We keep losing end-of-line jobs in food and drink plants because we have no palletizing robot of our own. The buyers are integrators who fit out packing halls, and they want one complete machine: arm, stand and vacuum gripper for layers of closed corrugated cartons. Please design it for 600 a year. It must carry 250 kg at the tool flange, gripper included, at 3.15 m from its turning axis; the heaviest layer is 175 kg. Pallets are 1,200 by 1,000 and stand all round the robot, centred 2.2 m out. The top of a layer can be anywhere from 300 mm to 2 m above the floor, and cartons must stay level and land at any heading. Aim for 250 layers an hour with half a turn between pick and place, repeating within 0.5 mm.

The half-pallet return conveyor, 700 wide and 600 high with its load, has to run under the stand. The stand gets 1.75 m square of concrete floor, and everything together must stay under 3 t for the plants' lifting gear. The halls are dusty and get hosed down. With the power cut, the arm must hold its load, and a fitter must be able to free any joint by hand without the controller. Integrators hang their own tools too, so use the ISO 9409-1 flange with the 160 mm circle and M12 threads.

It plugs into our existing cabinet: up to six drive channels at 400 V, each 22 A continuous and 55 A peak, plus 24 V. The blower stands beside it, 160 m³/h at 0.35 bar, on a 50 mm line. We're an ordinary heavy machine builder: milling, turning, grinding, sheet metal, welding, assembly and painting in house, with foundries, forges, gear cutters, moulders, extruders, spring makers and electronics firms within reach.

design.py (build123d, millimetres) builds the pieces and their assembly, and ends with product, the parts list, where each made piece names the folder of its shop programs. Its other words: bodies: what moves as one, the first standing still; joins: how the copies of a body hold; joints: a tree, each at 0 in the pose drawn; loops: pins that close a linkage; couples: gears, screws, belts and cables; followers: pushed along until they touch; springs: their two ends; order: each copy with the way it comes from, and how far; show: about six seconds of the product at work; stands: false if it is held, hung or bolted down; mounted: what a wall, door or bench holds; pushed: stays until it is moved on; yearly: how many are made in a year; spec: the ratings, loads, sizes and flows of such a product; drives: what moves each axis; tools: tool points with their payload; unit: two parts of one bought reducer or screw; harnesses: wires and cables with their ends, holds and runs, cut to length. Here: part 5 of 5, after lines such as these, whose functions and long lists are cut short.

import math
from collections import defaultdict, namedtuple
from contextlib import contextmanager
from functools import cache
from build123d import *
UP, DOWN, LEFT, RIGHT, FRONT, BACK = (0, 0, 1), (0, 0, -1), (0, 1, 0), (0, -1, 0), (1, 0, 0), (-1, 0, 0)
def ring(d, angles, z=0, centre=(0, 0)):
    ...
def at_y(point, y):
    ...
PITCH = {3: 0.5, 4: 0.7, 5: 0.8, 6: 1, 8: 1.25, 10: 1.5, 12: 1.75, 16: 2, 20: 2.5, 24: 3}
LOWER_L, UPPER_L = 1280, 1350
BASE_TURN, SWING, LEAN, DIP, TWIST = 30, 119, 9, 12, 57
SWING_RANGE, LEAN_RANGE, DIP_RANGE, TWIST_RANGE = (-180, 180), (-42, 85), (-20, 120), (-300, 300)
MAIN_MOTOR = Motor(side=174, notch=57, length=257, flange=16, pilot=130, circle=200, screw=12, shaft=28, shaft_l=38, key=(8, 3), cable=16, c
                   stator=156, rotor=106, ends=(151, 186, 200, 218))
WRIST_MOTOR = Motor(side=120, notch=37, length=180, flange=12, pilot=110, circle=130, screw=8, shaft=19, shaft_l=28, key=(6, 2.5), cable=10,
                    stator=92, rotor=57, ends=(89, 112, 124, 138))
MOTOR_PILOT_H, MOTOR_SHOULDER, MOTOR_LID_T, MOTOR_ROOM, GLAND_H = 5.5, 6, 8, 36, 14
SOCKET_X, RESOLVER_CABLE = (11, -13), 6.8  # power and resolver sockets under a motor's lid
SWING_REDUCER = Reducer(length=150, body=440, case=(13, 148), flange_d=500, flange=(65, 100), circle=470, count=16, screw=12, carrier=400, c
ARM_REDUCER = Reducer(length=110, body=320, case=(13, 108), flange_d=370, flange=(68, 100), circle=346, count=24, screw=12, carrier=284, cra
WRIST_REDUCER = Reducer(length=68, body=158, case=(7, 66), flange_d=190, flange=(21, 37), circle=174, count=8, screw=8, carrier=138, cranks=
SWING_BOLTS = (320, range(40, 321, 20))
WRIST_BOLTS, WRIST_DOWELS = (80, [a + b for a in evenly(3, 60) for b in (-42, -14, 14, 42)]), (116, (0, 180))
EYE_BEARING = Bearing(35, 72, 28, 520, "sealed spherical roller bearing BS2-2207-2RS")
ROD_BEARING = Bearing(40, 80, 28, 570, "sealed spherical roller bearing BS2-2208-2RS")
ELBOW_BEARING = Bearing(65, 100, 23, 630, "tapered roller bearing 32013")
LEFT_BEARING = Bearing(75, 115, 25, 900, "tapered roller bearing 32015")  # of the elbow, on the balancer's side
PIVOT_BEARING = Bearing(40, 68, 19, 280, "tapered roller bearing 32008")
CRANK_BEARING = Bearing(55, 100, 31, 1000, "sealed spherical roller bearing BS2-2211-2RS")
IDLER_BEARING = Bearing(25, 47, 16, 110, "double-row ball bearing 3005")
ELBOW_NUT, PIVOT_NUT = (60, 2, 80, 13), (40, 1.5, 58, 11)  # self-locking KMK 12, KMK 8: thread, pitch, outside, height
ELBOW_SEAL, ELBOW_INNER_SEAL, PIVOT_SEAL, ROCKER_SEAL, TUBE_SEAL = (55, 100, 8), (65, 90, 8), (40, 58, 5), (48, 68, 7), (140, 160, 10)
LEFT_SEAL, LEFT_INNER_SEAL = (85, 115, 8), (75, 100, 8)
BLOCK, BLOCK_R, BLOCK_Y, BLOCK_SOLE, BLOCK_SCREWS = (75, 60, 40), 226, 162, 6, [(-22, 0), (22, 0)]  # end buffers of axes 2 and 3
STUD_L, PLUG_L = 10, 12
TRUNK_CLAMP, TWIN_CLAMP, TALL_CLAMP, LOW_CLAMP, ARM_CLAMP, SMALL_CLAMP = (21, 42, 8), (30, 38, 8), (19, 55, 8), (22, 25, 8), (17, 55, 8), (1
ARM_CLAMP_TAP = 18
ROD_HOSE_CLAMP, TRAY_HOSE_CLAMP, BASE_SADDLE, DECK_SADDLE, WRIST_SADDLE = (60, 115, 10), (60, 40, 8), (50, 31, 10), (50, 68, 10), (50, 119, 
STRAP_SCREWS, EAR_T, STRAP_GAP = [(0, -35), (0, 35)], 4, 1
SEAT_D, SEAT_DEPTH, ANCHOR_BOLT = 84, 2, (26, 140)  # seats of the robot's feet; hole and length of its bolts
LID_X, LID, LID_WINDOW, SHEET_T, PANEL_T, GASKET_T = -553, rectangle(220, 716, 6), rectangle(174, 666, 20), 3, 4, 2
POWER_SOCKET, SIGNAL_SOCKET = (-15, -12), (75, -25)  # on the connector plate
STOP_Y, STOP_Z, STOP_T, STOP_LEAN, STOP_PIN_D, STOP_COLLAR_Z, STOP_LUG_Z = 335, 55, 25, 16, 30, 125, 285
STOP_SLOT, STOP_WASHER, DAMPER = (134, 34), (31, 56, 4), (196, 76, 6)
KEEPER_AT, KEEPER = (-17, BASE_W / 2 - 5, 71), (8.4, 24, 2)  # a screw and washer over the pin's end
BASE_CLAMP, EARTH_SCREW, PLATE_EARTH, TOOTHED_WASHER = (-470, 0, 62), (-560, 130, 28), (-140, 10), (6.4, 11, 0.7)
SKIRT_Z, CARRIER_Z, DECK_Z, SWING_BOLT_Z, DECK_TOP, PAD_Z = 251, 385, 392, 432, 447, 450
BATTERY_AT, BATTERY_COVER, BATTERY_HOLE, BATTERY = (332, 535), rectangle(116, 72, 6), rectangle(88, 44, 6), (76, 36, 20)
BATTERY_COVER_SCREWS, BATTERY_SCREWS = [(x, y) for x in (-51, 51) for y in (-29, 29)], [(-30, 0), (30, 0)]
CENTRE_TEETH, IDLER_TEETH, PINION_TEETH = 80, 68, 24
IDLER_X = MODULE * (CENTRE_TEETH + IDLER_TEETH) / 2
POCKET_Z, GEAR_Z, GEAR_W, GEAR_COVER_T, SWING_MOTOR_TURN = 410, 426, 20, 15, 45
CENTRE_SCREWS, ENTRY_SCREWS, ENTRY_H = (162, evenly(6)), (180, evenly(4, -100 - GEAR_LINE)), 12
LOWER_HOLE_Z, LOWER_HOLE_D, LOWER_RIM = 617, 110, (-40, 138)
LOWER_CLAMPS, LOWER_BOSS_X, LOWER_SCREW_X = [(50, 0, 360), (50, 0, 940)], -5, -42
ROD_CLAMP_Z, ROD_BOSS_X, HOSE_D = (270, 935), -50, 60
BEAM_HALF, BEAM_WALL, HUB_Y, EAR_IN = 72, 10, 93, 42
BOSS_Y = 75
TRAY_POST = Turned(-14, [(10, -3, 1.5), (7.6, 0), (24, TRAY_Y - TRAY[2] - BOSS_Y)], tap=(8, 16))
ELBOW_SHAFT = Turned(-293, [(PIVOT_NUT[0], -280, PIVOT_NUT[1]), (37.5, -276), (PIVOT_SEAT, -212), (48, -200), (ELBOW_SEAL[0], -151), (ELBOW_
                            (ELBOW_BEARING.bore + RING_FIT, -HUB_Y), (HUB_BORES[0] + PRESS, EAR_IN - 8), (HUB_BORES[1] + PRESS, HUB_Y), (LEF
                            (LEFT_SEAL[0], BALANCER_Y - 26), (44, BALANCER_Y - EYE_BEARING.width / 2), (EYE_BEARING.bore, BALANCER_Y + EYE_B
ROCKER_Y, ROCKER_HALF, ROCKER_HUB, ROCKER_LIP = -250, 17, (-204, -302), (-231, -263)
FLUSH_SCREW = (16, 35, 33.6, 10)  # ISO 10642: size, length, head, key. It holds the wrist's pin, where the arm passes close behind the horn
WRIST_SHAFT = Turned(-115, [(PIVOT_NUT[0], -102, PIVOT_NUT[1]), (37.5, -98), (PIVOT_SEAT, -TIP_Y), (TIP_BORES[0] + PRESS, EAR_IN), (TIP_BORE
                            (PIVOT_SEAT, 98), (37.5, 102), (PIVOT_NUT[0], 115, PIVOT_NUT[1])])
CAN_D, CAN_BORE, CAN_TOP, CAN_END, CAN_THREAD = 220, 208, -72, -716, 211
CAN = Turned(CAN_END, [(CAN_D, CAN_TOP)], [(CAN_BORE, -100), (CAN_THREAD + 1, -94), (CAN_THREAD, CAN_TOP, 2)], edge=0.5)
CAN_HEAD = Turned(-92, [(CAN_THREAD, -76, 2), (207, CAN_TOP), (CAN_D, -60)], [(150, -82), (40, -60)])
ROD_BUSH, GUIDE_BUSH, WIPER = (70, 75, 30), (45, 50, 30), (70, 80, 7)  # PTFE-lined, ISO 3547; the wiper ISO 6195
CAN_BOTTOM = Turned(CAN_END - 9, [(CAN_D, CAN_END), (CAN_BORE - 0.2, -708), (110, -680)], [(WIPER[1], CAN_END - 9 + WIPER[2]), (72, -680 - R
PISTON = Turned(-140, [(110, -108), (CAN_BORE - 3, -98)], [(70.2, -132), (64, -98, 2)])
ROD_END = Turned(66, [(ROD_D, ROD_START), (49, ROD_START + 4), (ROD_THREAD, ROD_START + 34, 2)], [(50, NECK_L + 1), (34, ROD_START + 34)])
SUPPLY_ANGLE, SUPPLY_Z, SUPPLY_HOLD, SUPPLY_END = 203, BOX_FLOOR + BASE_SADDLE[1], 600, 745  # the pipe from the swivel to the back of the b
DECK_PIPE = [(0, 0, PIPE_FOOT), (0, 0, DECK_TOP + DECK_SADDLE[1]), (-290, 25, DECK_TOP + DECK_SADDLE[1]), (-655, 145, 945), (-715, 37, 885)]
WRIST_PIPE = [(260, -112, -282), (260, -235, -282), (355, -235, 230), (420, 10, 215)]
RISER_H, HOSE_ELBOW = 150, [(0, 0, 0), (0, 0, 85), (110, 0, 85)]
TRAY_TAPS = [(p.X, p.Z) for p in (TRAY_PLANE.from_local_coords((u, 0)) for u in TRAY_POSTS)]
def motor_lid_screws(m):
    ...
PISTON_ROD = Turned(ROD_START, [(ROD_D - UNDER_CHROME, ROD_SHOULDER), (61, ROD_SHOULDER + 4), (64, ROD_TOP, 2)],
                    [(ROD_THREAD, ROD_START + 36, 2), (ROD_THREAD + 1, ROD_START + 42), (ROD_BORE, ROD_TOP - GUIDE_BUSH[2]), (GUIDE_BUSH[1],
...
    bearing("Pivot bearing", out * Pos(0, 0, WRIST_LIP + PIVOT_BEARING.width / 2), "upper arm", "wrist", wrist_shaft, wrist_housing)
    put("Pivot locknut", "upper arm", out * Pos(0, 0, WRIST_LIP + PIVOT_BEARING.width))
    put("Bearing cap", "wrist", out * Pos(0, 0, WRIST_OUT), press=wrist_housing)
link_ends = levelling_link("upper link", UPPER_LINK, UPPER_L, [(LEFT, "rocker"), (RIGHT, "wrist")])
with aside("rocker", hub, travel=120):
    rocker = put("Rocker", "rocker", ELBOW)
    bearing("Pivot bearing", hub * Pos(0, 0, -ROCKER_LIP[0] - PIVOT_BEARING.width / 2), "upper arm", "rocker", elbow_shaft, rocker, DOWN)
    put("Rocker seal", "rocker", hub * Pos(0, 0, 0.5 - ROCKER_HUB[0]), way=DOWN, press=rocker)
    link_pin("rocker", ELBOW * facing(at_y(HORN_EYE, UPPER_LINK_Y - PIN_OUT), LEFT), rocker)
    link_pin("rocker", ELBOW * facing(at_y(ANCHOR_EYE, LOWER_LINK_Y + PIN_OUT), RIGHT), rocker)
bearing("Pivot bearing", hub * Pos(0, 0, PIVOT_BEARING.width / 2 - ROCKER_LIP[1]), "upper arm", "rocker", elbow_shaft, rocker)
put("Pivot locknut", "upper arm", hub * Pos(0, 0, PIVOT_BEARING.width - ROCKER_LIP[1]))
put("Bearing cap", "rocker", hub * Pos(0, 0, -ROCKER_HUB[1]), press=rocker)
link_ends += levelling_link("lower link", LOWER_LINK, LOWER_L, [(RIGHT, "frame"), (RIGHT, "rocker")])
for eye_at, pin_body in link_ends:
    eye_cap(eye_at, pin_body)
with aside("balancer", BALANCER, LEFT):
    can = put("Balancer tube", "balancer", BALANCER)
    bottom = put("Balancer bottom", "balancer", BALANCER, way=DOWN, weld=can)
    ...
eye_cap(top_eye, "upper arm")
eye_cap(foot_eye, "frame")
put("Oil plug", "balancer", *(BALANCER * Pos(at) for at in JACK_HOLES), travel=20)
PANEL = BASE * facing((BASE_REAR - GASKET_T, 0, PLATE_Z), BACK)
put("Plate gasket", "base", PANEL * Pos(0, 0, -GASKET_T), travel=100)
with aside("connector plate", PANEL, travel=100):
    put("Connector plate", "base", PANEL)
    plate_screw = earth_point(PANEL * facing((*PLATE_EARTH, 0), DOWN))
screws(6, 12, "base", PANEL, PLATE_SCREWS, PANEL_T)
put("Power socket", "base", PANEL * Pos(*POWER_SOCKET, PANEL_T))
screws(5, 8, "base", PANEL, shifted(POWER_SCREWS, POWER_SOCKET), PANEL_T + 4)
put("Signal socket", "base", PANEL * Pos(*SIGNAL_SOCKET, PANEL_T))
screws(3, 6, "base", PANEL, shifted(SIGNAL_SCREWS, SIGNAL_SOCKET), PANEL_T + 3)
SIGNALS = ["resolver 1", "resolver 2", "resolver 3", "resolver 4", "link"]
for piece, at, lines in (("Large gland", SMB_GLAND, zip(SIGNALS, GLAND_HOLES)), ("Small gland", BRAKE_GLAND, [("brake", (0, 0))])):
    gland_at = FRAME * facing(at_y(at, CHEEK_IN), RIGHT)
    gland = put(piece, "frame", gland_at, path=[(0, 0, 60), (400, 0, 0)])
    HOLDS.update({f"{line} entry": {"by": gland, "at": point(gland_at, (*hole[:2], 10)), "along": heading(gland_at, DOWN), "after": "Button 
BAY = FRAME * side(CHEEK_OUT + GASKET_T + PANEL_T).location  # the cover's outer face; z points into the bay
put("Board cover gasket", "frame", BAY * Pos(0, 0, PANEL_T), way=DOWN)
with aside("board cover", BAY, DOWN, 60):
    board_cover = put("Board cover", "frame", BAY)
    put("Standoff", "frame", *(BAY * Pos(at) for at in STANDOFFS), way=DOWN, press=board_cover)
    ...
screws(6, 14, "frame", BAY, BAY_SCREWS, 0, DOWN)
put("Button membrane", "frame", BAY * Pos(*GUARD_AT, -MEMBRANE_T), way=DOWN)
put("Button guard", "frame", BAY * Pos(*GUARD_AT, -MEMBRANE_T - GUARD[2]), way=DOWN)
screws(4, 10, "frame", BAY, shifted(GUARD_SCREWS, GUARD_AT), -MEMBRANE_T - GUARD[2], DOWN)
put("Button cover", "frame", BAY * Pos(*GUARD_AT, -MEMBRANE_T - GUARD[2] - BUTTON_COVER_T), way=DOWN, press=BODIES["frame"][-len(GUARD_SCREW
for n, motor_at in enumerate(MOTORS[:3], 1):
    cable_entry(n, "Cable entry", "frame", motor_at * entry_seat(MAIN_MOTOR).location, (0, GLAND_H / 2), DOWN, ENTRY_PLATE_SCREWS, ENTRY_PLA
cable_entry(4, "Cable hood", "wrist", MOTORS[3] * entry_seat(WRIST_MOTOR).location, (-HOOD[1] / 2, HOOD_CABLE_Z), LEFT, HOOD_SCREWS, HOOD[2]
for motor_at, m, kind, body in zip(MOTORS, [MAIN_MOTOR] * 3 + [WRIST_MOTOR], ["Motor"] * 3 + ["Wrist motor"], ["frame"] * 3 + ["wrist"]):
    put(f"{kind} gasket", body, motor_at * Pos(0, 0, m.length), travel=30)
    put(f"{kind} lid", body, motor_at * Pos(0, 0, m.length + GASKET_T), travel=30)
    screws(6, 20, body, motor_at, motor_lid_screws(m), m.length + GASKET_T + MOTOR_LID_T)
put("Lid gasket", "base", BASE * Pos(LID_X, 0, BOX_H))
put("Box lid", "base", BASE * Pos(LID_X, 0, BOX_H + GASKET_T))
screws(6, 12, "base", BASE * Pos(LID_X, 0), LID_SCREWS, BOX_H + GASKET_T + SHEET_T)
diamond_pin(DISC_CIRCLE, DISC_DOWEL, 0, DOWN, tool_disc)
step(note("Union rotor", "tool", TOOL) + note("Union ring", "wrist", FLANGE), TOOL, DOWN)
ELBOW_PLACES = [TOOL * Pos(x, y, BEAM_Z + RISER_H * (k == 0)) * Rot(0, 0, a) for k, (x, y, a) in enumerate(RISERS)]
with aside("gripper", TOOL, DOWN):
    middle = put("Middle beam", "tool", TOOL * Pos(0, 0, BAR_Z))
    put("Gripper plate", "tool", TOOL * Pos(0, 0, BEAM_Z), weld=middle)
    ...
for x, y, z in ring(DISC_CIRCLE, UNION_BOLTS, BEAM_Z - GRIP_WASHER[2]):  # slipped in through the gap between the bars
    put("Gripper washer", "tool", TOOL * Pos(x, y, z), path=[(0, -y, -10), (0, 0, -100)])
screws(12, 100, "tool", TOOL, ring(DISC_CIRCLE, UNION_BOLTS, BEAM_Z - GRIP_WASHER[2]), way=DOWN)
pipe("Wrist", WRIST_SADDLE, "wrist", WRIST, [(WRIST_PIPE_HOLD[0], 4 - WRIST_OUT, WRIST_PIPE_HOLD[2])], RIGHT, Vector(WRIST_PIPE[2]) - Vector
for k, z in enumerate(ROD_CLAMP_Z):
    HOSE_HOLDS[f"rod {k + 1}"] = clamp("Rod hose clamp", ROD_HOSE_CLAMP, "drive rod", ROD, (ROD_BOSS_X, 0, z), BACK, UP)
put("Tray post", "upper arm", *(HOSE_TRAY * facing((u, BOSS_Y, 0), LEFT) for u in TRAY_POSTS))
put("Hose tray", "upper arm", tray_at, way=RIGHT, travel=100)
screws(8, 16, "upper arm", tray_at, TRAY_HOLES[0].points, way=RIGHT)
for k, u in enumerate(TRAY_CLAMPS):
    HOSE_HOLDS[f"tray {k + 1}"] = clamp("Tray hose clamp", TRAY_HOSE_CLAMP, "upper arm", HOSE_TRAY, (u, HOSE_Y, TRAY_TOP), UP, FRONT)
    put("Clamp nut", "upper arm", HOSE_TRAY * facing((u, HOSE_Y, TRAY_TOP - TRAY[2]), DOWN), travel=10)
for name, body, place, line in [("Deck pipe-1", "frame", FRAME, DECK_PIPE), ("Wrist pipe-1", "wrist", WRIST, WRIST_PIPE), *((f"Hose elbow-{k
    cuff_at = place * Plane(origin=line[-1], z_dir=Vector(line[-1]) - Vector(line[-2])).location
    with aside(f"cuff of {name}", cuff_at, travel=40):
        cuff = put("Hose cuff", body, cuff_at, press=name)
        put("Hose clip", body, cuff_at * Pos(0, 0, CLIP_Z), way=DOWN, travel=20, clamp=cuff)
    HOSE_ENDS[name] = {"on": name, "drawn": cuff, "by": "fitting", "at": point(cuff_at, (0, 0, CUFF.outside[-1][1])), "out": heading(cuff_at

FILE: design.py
# ---- Wiring
# The controller stands in its own cabinet and is plugged in at the base:
#   400 V from four drive channels, on the power socket, whose contacts bear 70 A. Channels 1 to 3 give 22 A rms and 55 A peak; their motors take 21 A
#   at the rated torque and 52 A at the peak (1.7 Nm/A), through 6 mm2 and plugs of 55 A. Motor 4 takes 5 A and 15 A, through 1.5 mm2.
#   24 V brake outputs: 0.9 A to each of brakes 1 to 3, 0.5 A to brake 4, in the motor cables. The cabinet's stop button drops drives and brake outputs.
#   24 V, 3.2 A to the brake release board, whose buttons free each brake by hand, and whose 30 V clamps let the brakes close at once.
#   24 V, 0.3 A to the measurement board, on the signal socket. It reads the four resolvers, answers over RS-485 and loops the thermistors back.
#   7.2 V from the battery feeds its exciter, converters and processor when the 24 V is off, so that it goes on counting turns.
#   The power socket's leading earth contact is bonded to its shell, the base and the connector plate.
RESOLVER_CORES = [("EXC_P", "white"), ("EXC_N", "brown"), ("SIN{}_P", "green"), ("SIN{}_N", "yellow"), ("COS{}_P", "grey"), ("COS{}_N", "pink"), ("PTC{}", "blue"), ("PTC{1}", "red"), ("GND", "black")]  # the last is the screen's drain
LINK_CORES = [("+24V", "red"), ("GND", "blue"), ("DATA_A", "green"), ("DATA_B", "yellow"), ("PTC1", "white"), ("PTC5", "brown"), ("GND", "black")]
BRAKE_CORES = [("+24V", "red", 3.2), ("GND", "blue", 0.1), ("BRAKE1", "white", 0.9), ("BRAKE2", "brown", 0.9), ("BRAKE3", "green", 0.9), ("BRAKE4", "yellow", 0.5)]
RESOLVER_WAYS = (10, 16, 12, 14)  # each resolver has a plug of another size on the board, so that no two can change places
JACKET_END = 25  # short of the deck's clamps


def resolver_nets(axis):
    return [net.format(axis, axis + 1) for net, _ in RESOLVER_CORES]


def end(on, by, place, at, out, row=FRONT, **more):
    return {"on": on, "by": by, "at": point(place, at), "out": heading(place, out), "row": heading(place, row), **more}


def led(place, *points):
    return [point(place, at) for at in points]


def hose(name, start, finish, run, holds=None):
    return {"name": name, "ends": {"in": HOSE_ENDS[start], "out": HOSE_ENDS[finish]}, "holds": holds or {}, "runs": [["in", *run, "out"]],
            "cables": [{"kind": "white PU spiral suction hose 60x50", "d": HOSE_D, "from": "in", "to": "out"}]}


def round_pipe(angle):
    """The way up axis 1 beside the deck pipe, for cables that run straight up at this angle when the axis is at zero."""
    return led(BASE, *(ring(88, [angle + SWING * k / 3], 200 + 80 * k)[0] for k in range(4)))


def motor_cable(n, m, start, finish, first_pin=0):
    brake_amps = BRAKE_CORES[n + 1][2]
    cores = [(f"U{n}", "brown", m.amps), (f"V{n}", "black", m.amps), (f"W{n}", "grey", m.amps), ("PE", "green-yellow", 0), (f"BRAKE{n}", "white 1.5 mm2", brake_amps), ("GND", "blue 1.5 mm2", brake_amps)]
    return {"kind": f"6x{m.core} screened robot cable 600 V", "d": m.cable, "from": start, "to": finish, "cores": [[net, str(first_pin + k), str(k), *rest] for k, (net, *rest) in enumerate(cores, 1)]}


def resolver_cable(n, start, finish):
    return {"kind": "9x0.25 screened twisted-pair robot cable", "d": RESOLVER_CABLE, "from": start, "to": finish,
            "cores": [[net, str(k), str(k), colour, 0.03] for k, (net, (_, colour)) in enumerate(zip(resolver_nets(n), RESOLVER_CORES), 1)]}


def link_pair(*pins):
    return {"kind": f"{len(pins)}x0.14 screened twisted-pair robot cable", "d": 4, "from": "signal", "to": "link plug", "cores": [[LINK_CORES[k - 1][0], str(k), str(k), LINK_CORES[k - 1][1], 0.3] for k in pins]}


def loose_cores(cable, size, pins, grade="PTFE flex 600 V"):
    """A cable's cores, from those pins of the power socket to where its jacket begins."""
    sized = lambda colour, mm2=size, _="": f"{mm2} mm2 {grade} {colour}"
    return [[net, f"power.{pin}", f"{cable['from']}.{k}", sized(*colour.split()), amps] for pin, (net, k, _, colour, amps) in zip(pins, cable["cores"])]


def motor_tails(n, *lengths):
    return [[f"{name} {n} gland", length, f"{name} {n}"] for name, length in zip(("motor", "resolver"), lengths)]


def harness(name, cables, runs, **more):
    stations = [at for run in runs for at in (run["via"] if isinstance(run, dict) else run) if isinstance(at, str)]
    return {"name": name, "after": "Small gland-1", "ends": {at: ENDS[at] for at in stations if at in ENDS}, "holds": {at: HOLDS[at] for at in stations if at in HOLDS}, "cables": cables, "runs": runs, **more}


ENDS = {"power": end("Connector plate-1", "heavy-duty 32", PANEL, (*POWER_SOCKET, PANEL_T - 20), DOWN, drawn="Power socket-1", amps=70),
        "signal": end("Connector plate-1", "M23 12", PANEL, (*SIGNAL_SOCKET, PANEL_T - 20), DOWN, drawn="Signal socket-1"),
        "earth": end(earth_screw, "ring M6", BASE * Pos(EARTH_SCREW), (0, 0, TOOTHED_WASHER[2]), RIGHT, UP),
        "plate earth": end(plate_screw, "ring M6", PANEL, (*PLATE_EARTH, -TOOTHED_WASHER[2]), FRONT, DOWN),
        **{f"{line} plug": {"board": "Measurement board-1", "ref": f"J{k}"} for k, line in enumerate(SIGNALS, 1)},
        **{f"{hold} jackets": {"by": "strip", "at": list(Vector(HOLDS[hold]["at"]) - Vector(HOLDS[hold]["along"]) * JACKET_END), "along": HOLDS[hold]["along"], "body": "frame"} for hold in ("left", "right", "arm")},
        "release": {"board": brake_board, "ref": "J1"}}
for n, (motor_at, m, housing) in enumerate(zip(MOTORS, [MAIN_MOTOR] * 3 + [WRIST_MOTOR], [*(f"Motor housing-{k}" for k in (1, 2, 3)), "Wrist motor housing-1"]), 1):
    level = m.length - MOTOR_ROOM / 2
    power = ("Powerpole 2x3", {"amps": 55, "mm2": 6}) if m is MAIN_MOTOR else ("Mega-Fit 2x3", {})
    for name, (plug, rating), x in zip(("motor", "resolver"), (power, ("Micro-Fit 2x5", {})), SOCKET_X):
        ENDS[f"{name} {n}"] = end(housing, plug, motor_at, (x, m.side / 2 - 22, level), RIGHT, **rating)
# The two harnesses part behind the hand hole of the lower arm
for name, plug, y in (("power", "M23 6", -14), ("signal", "M12 12", 16)):
    for half, out, mate in (("socket", DOWN, f"Arm harness.arm {name} pin"), ("pin", UP, f"Robot harness.arm {name} socket")):
        ENDS[f"arm {name} {half}"] = {"by": plug, "at": point(LOWER, (LOWER_CLAMPS[0][0], y, LOWER_HOLE_Z)), "out": heading(LOWER, out), "row": heading(LOWER, FRONT), "body": "lower arm", "mates": mate}

MOTOR_CABLES = [motor_cable(1, MAIN_MOTOR, "left jackets", "motor 1"), motor_cable(2, MAIN_MOTOR, "left jackets", "motor 2", 6), motor_cable(3, MAIN_MOTOR, "right jackets", "motor 3"),
                motor_cable(4, WRIST_MOTOR, "arm jackets", "arm power socket")]
BRAKE_CABLE = {"kind": "6x0.5 robot cable", "d": 6.7, "from": "arm jackets", "to": "release", "cores": [[net, str(6 + k), str(k), colour, amps] for k, (net, colour, amps) in enumerate(BRAKE_CORES, 1)]}
HARNESSES = [
    harness("Robot harness",
            [link_pair(1, 2), link_pair(3, 4, 7), link_pair(5, 6), BRAKE_CABLE, *MOTOR_CABLES,
             *(resolver_cable(n, f"resolver {n} plug", f"resolver {n}") for n in (1, 2, 3)), resolver_cable(4, "resolver 4 plug", "arm signal socket")],

            [["power", 180, "base"], ["signal", 205, "base"], ["power", 180, "earth"], ["power", 140, "plate earth"],
             # The 0.45 m that stand along axis 1 take its twist, 400 degrees a metre, which no thick cable bears. So the jackets end at the deck, and
             # three strands of loose PTFE cores (930 degrees a metre at least) and thin screened pairs (500) rise in braid sleeves, through the tube's liner
             {"via": ["base", 1240, *led(BASE, (-260, 20, 62), (-150, 150, 45), (-30, 215, 45), (15, 120, 75)), *round_pipe(90), "left tie", 150, "left jackets"], "cover": "braid"},
             {"via": ["base", 1240, *led(BASE, (-260, -15, 70), (-160, -90, 100), (-70, -205, 60), (15, -190, 45), (20, -100, 85)), *round_pipe(-90), "right tie", 140, "right jackets"], "cover": "braid"},
             {"via": ["base", 1280, *led(BASE, (-250, 10, 50), (-60, 110, 30), (110, 110, 30), (150, 10, 60), (70, 0, 120)), *round_pipe(0), "arm tie", 95, "arm jackets"], "cover": "braid"},
             *([f"{hold} jackets", JACKET_END, hold] for hold in ("left", "right", "arm")),
             ["left", 500, *led(FRAME, (-10, 390, 510), (-60, 485, 620), (-112, 440, 700)), "motor 1 gland"],
             ["left", 500, *led(FRAME, (-15, 380, 510), (-75, 470, 620), (-130, 435, 700)), "resolver 1 gland"],
             ["left", 195, *led(FRAME, (22, 345, 478)), "left out", 470, *led(FRAME, (235, 415, 485), (288, 560, 590)), "motor 2 gland"],
             ["left out", 490, *led(FRAME, (245, 415, 480), (310, 560, 590)), "resolver 2 gland"],
             ["right", 640, *led(FRAME, (25, -375, 478), (205, -525, 515), (309, -577, 630)), "motor 3 gland"],
             ["right", 620, *led(FRAME, (20, -375, 480), (190, -528, 522), (285, -577, 630)), "resolver 3 gland"],
             ["resolver 1 entry", 380, *led(FRAME, (170, 125, 525), (70, 125, 500), (0, 200, 488)), "left"],
             ["resolver 2 entry", 405, *led(FRAME, (175, 115, 525), (65, 117, 500), (-2, 200, 488)), "left"],
             ["resolver 3 entry", 550, *led(FRAME, (190, 110, 490), (160, 0, 462), (115, -110, 462), (25, -175, 465)), "right"],
             ["resolver 4 entry", 270, *led(FRAME, (195, 125, 520), (135, 92, 505), (150, 40, 502)), "arm"],
             {"via": ["arm", 250, *led(FRAME, (275, 55, 505), (240, 125, 520)), "link entry"], "cover": "shrink"},
             ["arm", 250, *led(FRAME, (300, 70, 490)), "brake entry", 90, "release"],
             *([f"{line} entry", 90, f"{line} plug"] for line in SIGNALS),
             ["arm", 800, *led(FRAME, (320, 20, 525), (375, 15, 640), (372, 10, 820)), "shoulder", 200, "arm power socket"], ["shoulder", 225, "arm signal socket"],
             *(run for n in (1, 2, 3) for run in motor_tails(n, 143, 152))],
            wires=[*(["PE", "power.PE", f"{to}.1", "6 mm2 green-yellow"] for to in ("earth", "plate earth")), *loose_cores(BRAKE_CABLE, 0.5, (25, 26, 5, 11, 17, 23)),
                   *(wire for k, (cable, m) in enumerate(zip(MOTOR_CABLES, [MAIN_MOTOR] * 3 + [WRIST_MOTOR])) for wire in loose_cores(cable, m.core, range(6 * k + 1, 6 * k + 7)))]),
    harness("Arm harness", [motor_cable(4, WRIST_MOTOR, "arm power pin", "motor 4"), resolver_cable(4, "arm signal pin", "resolver 4")],
            [["arm power pin", 270, "lower top"], ["arm signal pin", 295, "lower top"],
             ["lower top", 845, *led(LOWER, (0, 0, 1150), (-55, 0, 1280)), *led(UPPER, (0, 0, 75), (130, 0, 150)), "elbow", 738, "upper front"],
             {"via": ["upper front", 725, *led(UPPER, (1160, 0, 5), (1240, 0, -110)), *led(WRIST, (10, 5, -195)), "wrist"], "cover": "spiral"},
             ["wrist", 450, *led(WRIST, (200, 135, -195), (295, 155, -180), (322, 130, -120), (272, 92, -72)), "motor 4 gland"],
             ["wrist", 460, *led(WRIST, (205, 130, -200), (305, 148, -188), (340, 122, -125), (295, 90, -72)), "resolver 4 gland"], *motor_tails(4, 149, 155)]),
    {"name": "Battery lead", "after": "@battery cover", "runs": [["pack", 95, *led(BAY, (BATTERY_AT[0] - 48, BATTERY_AT[1] + 11, 56)), "board"]],
     "ends": {"pack": end("Battery-1", "lead", BAY, (BATTERY_AT[0] - 25, BATTERY_AT[1] + 11, BATTERY[2] - GASKET_T), UP, pitch=2.5), "board": {"board": "Measurement board-1", "ref": "J6"}},
     "wires": [["VBAT", "pack.1", "board.1", "AWG24 red", 0.01], ["GND", "pack.2", "board.2", "AWG24 black", 0.01]]},
    hose("Suction hose", "Deck pipe-1", "Wrist pipe-1",
         [2080, *led(FRAME, (-775, -80, 800), (-810, -200, 660), (-785, -310, 490), (-650, -395, 345), (-490, -420, 300), (-350, -410, 345), (-260, -360, 490), (-250, -220, 750), (-285, -70, 995)), "rod 1", 668, "rod 2",
          1180, *led(UPPER, (-643, 50, -237), (-530, 130, -77), (-297, 150, 111), (-64, 155, 276)), "tray 1", 487, "tray 2", 517, "tray 3",
          1450, *led(WRIST, (207, 230, -175), (375, 230, -215), (550, 220, -180), (620, 215, -30), (500, 175, 125))], HOSE_HOLDS),
    hose("Front branch hose", "Hose elbow-2", "Hose elbow-1", [378]),
    hose("Rear branch hose", "Hose elbow-3", "Hose elbow-4", [360])]


# ---- The product
WHITE, GREY, BLACK = "#e8e2d6 paint", "#8d8f88 paint", "black paint"
IRON, S235, S355, CRMO, C45, CASE, INOX = "ductile iron", "mild steel S235", "structural steel S355", "alloy steel 42CrMo4", "steel C45", "case-hardening steel 16MnCr5", "stainless steel 304"
SHEET_ALU, PROFILE, SOFT_ALU, ACETAL, NBR = "aluminium 5052-H32", "aluminium 6063-T6", "aluminium 6061-T4", "acetal (POM)", "rubber NBR"
PAINTED_OVER = ("M4x10", "M4x12", "M4x30", "M6x14", "M6x20", "M6x25", "M8x25", "M10x35", "M12x25", "M12x30", "M12x35", "M16x35", "M16x45")
HIGH_TENSILE = ("M8x30", "M10x25", "M12x40", "M12x50", "M12x60", "M16x35", "M16x45", "M16x80", "M16x140")  # class 12.9, at 35, 70, 120 and 300 Nm


def made(material, finish, *names):
    return {name: {"folder": name.lower().replace(" ", "_"), "material": material, "finish": finish} for name in names}


def thread(size, start, end, pitch=0, male=False):
    return {"male": male, "d": size, "pitch": pitch or PITCH[size], "from": start, "to": end}


def threads_in(size, points, depth):
    return [thread(size, at, (*at[:2], at[2] + depth)) for at in points]


def turned_threads(t):
    return [thread(d, (0, 0, z0), (0, 0, z1), pitch[0], male) for male, steps in ((True, t.outside), (False, t.inside)) for z0, (d, z1, *pitch) in zip([t.start, *(s[1] for s in steps)], steps) if pitch]


def bought(name, finish="steel", grams=None, threads=None, material=None, **more):
    return {key: value for key, value in dict(bought=name, finish=finish, grams=grams, threads=threads, material=material, **more).items() if value}


def studded(name, finish, grams, size, length=STUD_L, pitch=0):
    return bought(name, finish, grams, [thread(size, (0, 0, 0), (0, 0, -length), pitch, True)])


def motor_parts(kind, name, m, grams):
    entry = [thread(4, at, at_y((at[0], at[2]), at[1] + entry_holes(m).depth)) for at in entry_holes(m).points]
    parts = {"housing": (WHITE, 0.26, threads_in(6, [(*at, m.length) for at in motor_lid_screws(m)], -12) + entry), "stator": ("copper", 0.38), "brake": ("blackened steel", 0.1), "resolver": ("brass", 0.01),
             "bearing": ("steel", 0.01), "rotor": ("steel", 0.23, threads_in(8, [(0, 0, -m.shaft_l)], 20))}
    return {f"{kind} {part}": bought(name, finish, round(share * grams), *rest) for part, (finish, share, *rest) in parts.items()}


def reducer_parts(kind, name, grams, carrier_threads=None, input_threads=None):
    parts = {"case": [WHITE], "carrier": ["steel", carrier_threads], "disc": ["steel"], "crankshaft": ["steel"], "main bearing": ["steel"],
             "seal": ["black rubber", None, NBR], "input gear": ["steel", input_threads]}
    return {f"{kind} {part}": bought(name, finish, each, *rest) for (part, (finish, *rest)), each in zip(parts.items(), grams)}


def hinge(name, on, moves, place, axis=LEFT, span=None, drawn=0, **more):
    return {"name": name, "type": "hinge", "on": on, "moves": moves, "at": point(place), "axis": heading(place, axis), **({"range": [v - drawn for v in span]} if span else {}), **more}


def pose(swing, lean, dip, twist, seconds):
    return {"move": {"axis 1": swing - SWING, "axis 2": lean - LEAN, "axis 3": dip - DIP, "axis 4": twist - TWIST}, "seconds": seconds}


PIECES = {
    **made(IRON, WHITE, "Base", "Frame", "Gearbox cover", "Lower arm", "Crank", "Drive rod", "Upper arm", "Rocker", "Wrist housing", "Balancer lug"),
    **made(S235, WHITE, "Pedestal top", "Portal plate", "Pedestal rib", "Pedestal foot", "Pedestal flank", "Swivel plate", "Gear cover", "Board cover", "Battery cover"),
    **made(S235, GREY, "Box lid", "Connector plate"), **made(S355, GREY, "Stop lever"),
    **made(S355, WHITE, "Link eye", "Lower link tube", "Upper link tube", "Balancer tube", "Balancer head", "Balancer bottom", "Rod end", "Calibration post"),
    **made(S355, "steel", "Piston", "Cable tube"), **made(C45, "chrome", "Piston rod", "Guide tube"), **made(C45, "blackened steel", "Guide sleeve", "Idler spacer"), **made(C45, WHITE, "Eye cap", "Bearing cap", "Pin sleeve"),
    **made(CRMO, "blackened steel", "Wrist shaft", "Crank journal", "Link pin", "Idler pin", "Stop pin", "Tool disc"), **made(CRMO, WHITE, "Elbow shaft", "Rod pin", "Pin washer"),
    **made(CASE, "steel", "Centre gear", "Idler gear", "Swing pinion"), **made("spring steel", "blackened steel", "Outer spring", "Inner spring"),
    **made(ACETAL, "black plastic", "Button guard", "Cable guide", "Tube liner"), **made(ACETAL, "white plastic", "Guide ring"),
    **made(NBR, "black rubber", "Lid gasket", "Plate gasket", "Board cover gasket", "Battery gasket", "Motor gasket", "Wrist motor gasket", "Button membrane", "Button cover", "Stop damper"),
    **made(SHEET_ALU, WHITE, "Motor lid", "Wrist motor lid"), **made("FR4", "green plastic", "Measurement board", "Brake release board"),
    **made(INOX, "stainless steel", "Supply pipe", "Deck pipe", "Wrist pipe", "Hose tray"), **made(CRMO, "zinc steel", "Tray post"),
    **made(PROFILE, "aluminium", "Middle beam", "Front beam", "Rear beam", "Suction bar", "Riser"), **made(SOFT_ALU, BLACK, "Guard rail"),
    **made(SHEET_ALU, "aluminium", "Gripper plate", "Bar end"), **made(SHEET_ALU, BLACK, "Side plate"), **made("foam", "black rubber", "Foam pad"),
    **motor_parts("Motor", "AC servo motor 35 Nm S1, 88 Nm peak, 3100 rpm, 5.5 kW at its base speed of 1500, 400 V 21 A, 52 A peak, with resolver and 24 V brake", MAIN_MOTOR, 29000),
    **motor_parts("Wrist motor", "AC servo motor 7 Nm, 21 Nm peak, 3300 rpm, 2.4 kW, 400 V 5 A with resolver and 24 V brake", WRIST_MOTOR, 6400),
    **reducer_parts("Swing reducer", "hollow cycloidal reducer 4900 Nm 57:1", (31000, 60000, 9500, 1600, 3400, 250, 14000),
                    threads_in(16, ring(*SWING_BOLTS), 38), threads_in(6, ring(*CENTRE_SCREWS, INPUT_END), 14)),
    **reducer_parts("Arm reducer", "cycloidal reducer 5400 Nm 193:1", (15500, 25500, 4600, 1050, 1400, 70, 620)),
    **reducer_parts("Wrist reducer", "cycloidal reducer 780 Nm 81:1", (2600, 4000, 740, 180, 220, 12, 280), threads_in(10, ring(*WRIST_BOLTS), 17)),
    **{f"{kind} bearing {part} ring": bought(b.name, grams=b.grams / 2) for part in ("inner", "outer")
       for kind, b in (("Eye", EYE_BEARING), ("Rod", ROD_BEARING), ("Elbow", ELBOW_BEARING), ("Left elbow", LEFT_BEARING), ("Pivot", PIVOT_BEARING), ("Crank", CRANK_BEARING), ("Idler", IDLER_BEARING))},
    **{f"{kind} seal": bought("radial shaft seal %dx%dx%d" % size, WHITE if kind in ("Elbow", "Left elbow") else "black rubber", material=NBR)
       for kind, size in (("Elbow", ELBOW_SEAL), ("Elbow inner", ELBOW_INNER_SEAL), ("Left elbow", LEFT_SEAL), ("Left elbow inner", LEFT_INNER_SEAL), ("Pivot", PIVOT_SEAL), ("Rocker", ROCKER_SEAL), ("Tube", TUBE_SEAL))},
    **{f"{kind} locknut": bought(f"locknut KMK{size // 5} with locking insert", threads=[thread(size, (0, 0, 0), (0, 0, high), pitch)]) for kind, (size, pitch, _, high) in (("Elbow", ELBOW_NUT), ("Pivot", PIVOT_NUT))},
    **{f"{kind} circlip": bought(f"DIN472 circlip {b.d}", "blackened steel", material="spring steel", flexible=True) for kind, b in (("Eye", EYE_BEARING), ("Rod", ROD_BEARING), ("Idler", IDLER_BEARING))},
    **{f"{kind} clamp": studded(f"rubber-lined clamp {bore} on M{size} stud {stand}", "zinc steel", bore + stand, size) for kind, (bore, stand, size) in
       (("Trunk", TRUNK_CLAMP), ("Twin", TWIN_CLAMP), ("Tall", TALL_CLAMP), ("Low", LOW_CLAMP), ("Small", SMALL_CLAMP), ("Rod hose", ROD_HOSE_CLAMP), ("Tray hose", TRAY_HOSE_CLAMP))},
    **{f"{kind} saddle": bought(f"pipe saddle {bore} on M{size} stud {stand}", "zinc steel", threads=[thread(size, (0, 0, 0), (0, 0, -STUD_L), male=True), *threads_in(4, [(*at, stand) for at in STRAP_SCREWS], -EAR_T)])
       for kind, (bore, stand, size) in (("Supply", BASE_SADDLE), ("Deck", DECK_SADDLE), ("Wrist", WRIST_SADDLE))},
    "Hose elbow": bought("weld elbow 50x3, 90 degrees", "aluminium", material=PROFILE), "Hose cuff": bought("push-on hose cuff DN50", "#d8cbbd plastic", 48, material="TPU"),
    "Pipe strap": bought("pipe strap 50", "zinc steel"), "Hose clip": bought("worm-drive hose clip DIN3017 50-70", "stainless steel", 25),
    "Hose coupling": bought("cam-lock hose adapter DN50 with weld end", "stainless steel", material=INOX),
    "Swivel body": bought("vacuum swivel elbow DN50 with a sealed push-in socket", "aluminium", 1350), "Swivel rotor": bought("vacuum swivel elbow DN50 with a sealed push-in socket", "steel", 260),
    "Swivel sleeve": bought("push-on rubber coupling sleeve DN50", "black rubber", material=NBR),
    "Cable entry": bought("split cable entry plate IP67 for two cables, with seal and screen contacts", WHITE, 60),
    "Cable hood": bought("split angled cable entry IP67 for two cables, with seal and screen contacts", WHITE, 200),
    "Tie mount": bought("screw-down cable tie mount M6", "black plastic", 2, material="PA6"),
    "Breather": studded("oil dipstick M12x1.5 with membrane breather IP67 and captive seal", "brass", 45, 12, PLUG_L, 1.5), "Blanking screw": studded("low-head blanking screw M10x10", "zinc steel", 10, 10),
    "Arm clamp": bought("rubber-lined clamp %d on post %d, tapped M%d" % ARM_CLAMP, "zinc steel", 80, threads_in(ARM_CLAMP[2], [(0, 0, 0)], ARM_CLAMP_TAP)),
    "Stop washer": bought("plain washer %dx%dx%d" % STOP_WASHER), "Keeper washer": bought("large washer %gx%dx%d" % KEEPER, WHITE), "Toothed washer": bought("toothed lock washer DIN6798 6.4", "zinc steel"),
    **{f"{kind} bush": bought("PTFE-lined dry bush %dx%dx%d" % size, "bronze") for kind, size in (("Rod", ROD_BUSH), ("Guide", GUIDE_BUSH))},
    "Rod wiper": bought("rod wiper %dx%dx%d" % WIPER, "black rubber", material=NBR),
    **{name: bought(name.replace("Screw", "ISO4762") + " 12.9" * (name[6:] in HIGH_TENSILE), WHITE if name[6:] in PAINTED_OVER else "blackened steel") for name in PLACES if name.startswith("Screw")},
    "Base bolt": {"bought": f"ISO4017 M24x{ANCHOR_BOLT[1]}", "finish": "blackened steel"}, "Base nut": {"bought": "ISO4032 M24", "finish": "blackened steel"}, "Base washer": {"bought": "ISO7089 M24", "finish": "blackened steel"},
    "Dowel": {"bought": "ISO2338 10x20"}, "Standoff": {"bought": "STANDOFF M3x12"}, "Clamp nut": {"bought": "ISO4035 M8"},
    **{f"{kind} O-ring": {"bought": "ORING %dx%d" % size} for kind, size in O_RINGS.items()},
    "Diamond pin": bought("diamond dowel pin 10x20, shank p6, head e8, hardened and ground"),
    "Pinion washer": bought("shaft end washer 8.4x36x3"), "Gripper washer": {"bought": "ISO7089 M12", "finish": "zinc steel"},
    "Flush screw": bought("countersunk socket screw M%dx%d 10.9, after ISO 10642" % FLUSH_SCREW[:2], WHITE, threads=[thread(FLUSH_SCREW[0], (0, 0, (FLUSH_SCREW[0] - FLUSH_SCREW[2]) / 2), (0, 0, -FLUSH_SCREW[1]), male=True)]),
    "Oil plug": studded("screw plug M12x1.5 with captive seal", WHITE, 15, 12, PLUG_L, 1.5), "Drain coupling": studded("oil drain coupling M12x1.5 with seal and cap", "black plastic", 90, 12, PLUG_L, 1.5),
    "Buffer": studded("polyurethane buffer 36x25 on M8 stud", "black rubber", 45, 8),
    "Stop buffer": bought("polyurethane block buffer %dx%dx%d on a steel sole" % BLOCK, "#d9d4c7 plastic", 370),
    "Large gland": studded("split five-hole cable gland M32", "black plastic", 30, 32, pitch=1.5), "Small gland": studded("split cable gland M16x1.5", "black plastic", 10, 16, pitch=1.5),
    "Brake button": bought("sealed push button 12x12 for boards, 24 V 50 mA", "black plastic", 2),
    "Power socket": bought("heavy-duty modular bulkhead connector, 32 pins and leading earth, 690 V, power contacts 70 A", "aluminium", 600), "Signal socket": bought("M23 flange connector, 12 pins", "nickel", 60),
    "Battery": bought("lithium battery pack 7.2 V, primary, fused", "blue plastic", 70, threads_in(4, [(*at, 0) for at in BATTERY_SCREWS], 7)),
    "Union rotor": bought("rotary vacuum union DN50", "aluminium", 4800), "Union ring": bought("rotary vacuum union DN50", "aluminium", 3700),
}

for name, t in (("Elbow shaft", ELBOW_SHAFT), ("Rod end", ROD_END), ("Wrist shaft", WRIST_SHAFT), ("Balancer tube", CAN), ("Balancer head", CAN_HEAD), ("Piston", PISTON), ("Piston rod", PISTON_ROD), ("Tray post", TRAY_POST)):
    PIECES[name]["threads"] = turned_threads(t)
PIECES["Upper arm"]["threads"] = [thread(10, at_y(at, BOSS_Y), at_y(at, BEAM_HALF - BEAM_WALL)) for at in TRAY_TAPS]

product = {
    "name": "Four-axis palletizing robot, 250 kg, 3.15 m",
    "yearly": 600,
    "pieces": PIECES,
    "bodies": dict(BODIES),
    "joins": JOINS,
    "joints": [
        hinge("axis 1", "base", "frame", FRAME * Pos(0, 0, CARRIER_Z), UP, SWING_RANGE, SWING),
        hinge("axis 2", "frame", "lower arm", AXIS_2, LEFT, LEAN_RANGE, LEAN, after={"axis 3": 16 - DIP, "axis 4": 90 - TWIST}),
        hinge("axis 3", "frame", "crank", AXIS_2, LEFT, DIP_RANGE, DIP, after={"axis 1": -SWING - BASE_TURN, "axis 2": 50 - LEAN, "axis 4": 90 - TWIST}),
        hinge("elbow", "lower arm", "upper arm", ELBOW), hinge("wrist pivot", "upper arm", "wrist", WRIST),
        hinge("axis 4", "wrist", "tool", FLANGE, UP, TWIST_RANGE, TWIST),
        hinge("crank pin", "crank", "drive rod", ROD), hinge("rocker pivot", "upper arm", "rocker", ELBOW * Pos(0, ROCKER_Y, 0)),
        hinge("anchor pin", "frame", "lower link", LOWER_LINK), hinge("rocker pin", "rocker", "upper link", UPPER_LINK),
        hinge("balancer foot", "frame", "piston rod", PLUNGER),
        {"name": "balancer stroke", "type": "slide", "on": "piston rod", "moves": "balancer", "at": point(BALANCER, (0, 0, CAN_END)), "axis": heading(BALANCER), "range": [-4, 260]},
        hinge("stop lever", "base", "stop lever", LEVER, LEFT, (0, 2 * STOP_LEAN)),
        hinge("centre gear", "frame", "centre gear", GEARS * Pos(0, 0, GEAR_Z), UP), hinge("idler", "frame", "idler", GEARS * Pos(IDLER_X, 0, GEAR_Z), UP),
        hinge("swing rotor", "frame", "swing rotor", MOTORS[0], UP), hinge("lower arm rotor", "frame", "lower arm rotor", MOTORS[1], UP),
        hinge("crank rotor", "frame", "crank rotor", MOTORS[2], DOWN), hinge("wrist rotor", "wrist", "wrist rotor", MOTORS[3], UP)],
    "loops": [{"between": pair, "at": point(place), "axis": heading(place, LEFT)} for pair, place in (
        (["drive rod", "upper arm"], ROD * Pos(0, 0, LOWER_L)), (["lower link", "rocker"], LOWER_LINK * Pos(0, 0, LOWER_L)),
        (["upper link", "wrist"], UPPER_LINK * Pos(0, 0, UPPER_L)), (["balancer", "upper arm"], BALANCER))],
    "couples": [
        {"follows": "centre gear", "drive": "axis 1", "ratio": SWING_REDUCER.ratio, "between": ["Swing reducer input gear-1", "Swing reducer crankshaft-1"], "unit": True},
        {"follows": "idler", "drive": "centre gear", "ratio": -CENTRE_TEETH / IDLER_TEETH, "between": ["Idler gear-1", "Centre gear-1"]},
        {"follows": "swing rotor", "drive": "idler", "ratio": -IDLER_TEETH / PINION_TEETH, "between": ["Swing pinion-1", "Idler gear-1"]},
        {"follows": "lower arm rotor", "drive": "axis 2", "ratio": ARM_REDUCER.ratio, "between": ["Arm reducer input gear-1", "Arm reducer crankshaft-1"], "unit": True},
        {"follows": "crank rotor", "drive": "axis 3", "ratio": ARM_REDUCER.ratio, "between": ["Arm reducer input gear-2", "Arm reducer crankshaft-4"], "unit": True},
        {"follows": "wrist rotor", "drive": "axis 4", "ratio": WRIST_REDUCER.ratio, "between": ["Wrist reducer input gear-1", "Wrist reducer crankshaft-1"], "unit": True}],
    "followers": [{"joint": "stop lever", "between": ["Stop lever-1", "Frame-1"], "pushed": True}],
    "springs": [{"copy": name, "from": ["balancer", point(BALANCER, (0, 0, CAN_BOTTOM.outside[1][1]))], "to": ["piston rod", point(BALANCER, (0, 0, PISTON.outside[0][1]))]} for name in ("Outer spring-1", "Inner spring-1")],
    # Rated: the lesser of the reducer's rating and motor torque x ratio x 0.8. Peak: what the reducer bears when starting and stopping.
    # Within the controller's limits, 250 kg take 5100 Nm at axis 3. At axis 2 they take up to 9700 Nm, and the balancer leaves 4300 Nm at most, near 50 degrees.
    # At 95 degrees a second the motors turn 3060 rpm and induce 320 V; the heaviest lift draws 11 kW for under a second.
    "drives": [{"joint": f"axis {k}", "by": [f"Motor stator-{k}", f"Motor rotor-{k}"], "rated": rated, "peak": 2.5 * rated, "speed": 95, "brake": True} for k, rated in ((1, 4900), (2, 5400), (3, 5400))]
              + [{"joint": "axis 4", "by": ["Wrist motor stator-1", "Wrist motor rotor-1"], "rated": 450, "peak": 1350, "speed": 240, "brake": True}],
    "tools": [{"on": "Tool disc-1", "at": point(FLANGE), "payload_kg": 250}],
    "harnesses": HARNESSES,
    "order": STEPS[0],
    "show": [pose(119, 28, 52, 31, 0.9), pose(119, 5, 12, 31, 0.9), pose(-65, 5, 12, -55, 2.3), pose(-65, 45, 82, -55, 1.1), pose(-65, 5, 12, -55, 1.1), pose(SWING, LEAN, DIP, TWIST, 2.3)],
    "stands": False,
    "mounted": feet,
    "spec": {"grams": 1650000 + 750000 + 55000,  # the robot, and as estimates its pedestal, and its gripper with the suction line
             "volts": 24,  # of boards and brakes; the motors take 400 V from the cabinet
             "flows": [{"of": "air", "bar": 0.25, "in": point(FRAME, DECK_PIPE[-1]), "out": point(supply_at, (0, 0, SUPPLY_END)), "bore": 40},
                       {"of": "air", "bar": 0.25, "in": point(ELBOW_PLACES[1], Vector(HOSE_ELBOW[-1]) - Vector(FRONT) * 5), "out": point(WRIST, WRIST_PIPE[-1]), "bore": 18}]},  # suction
}
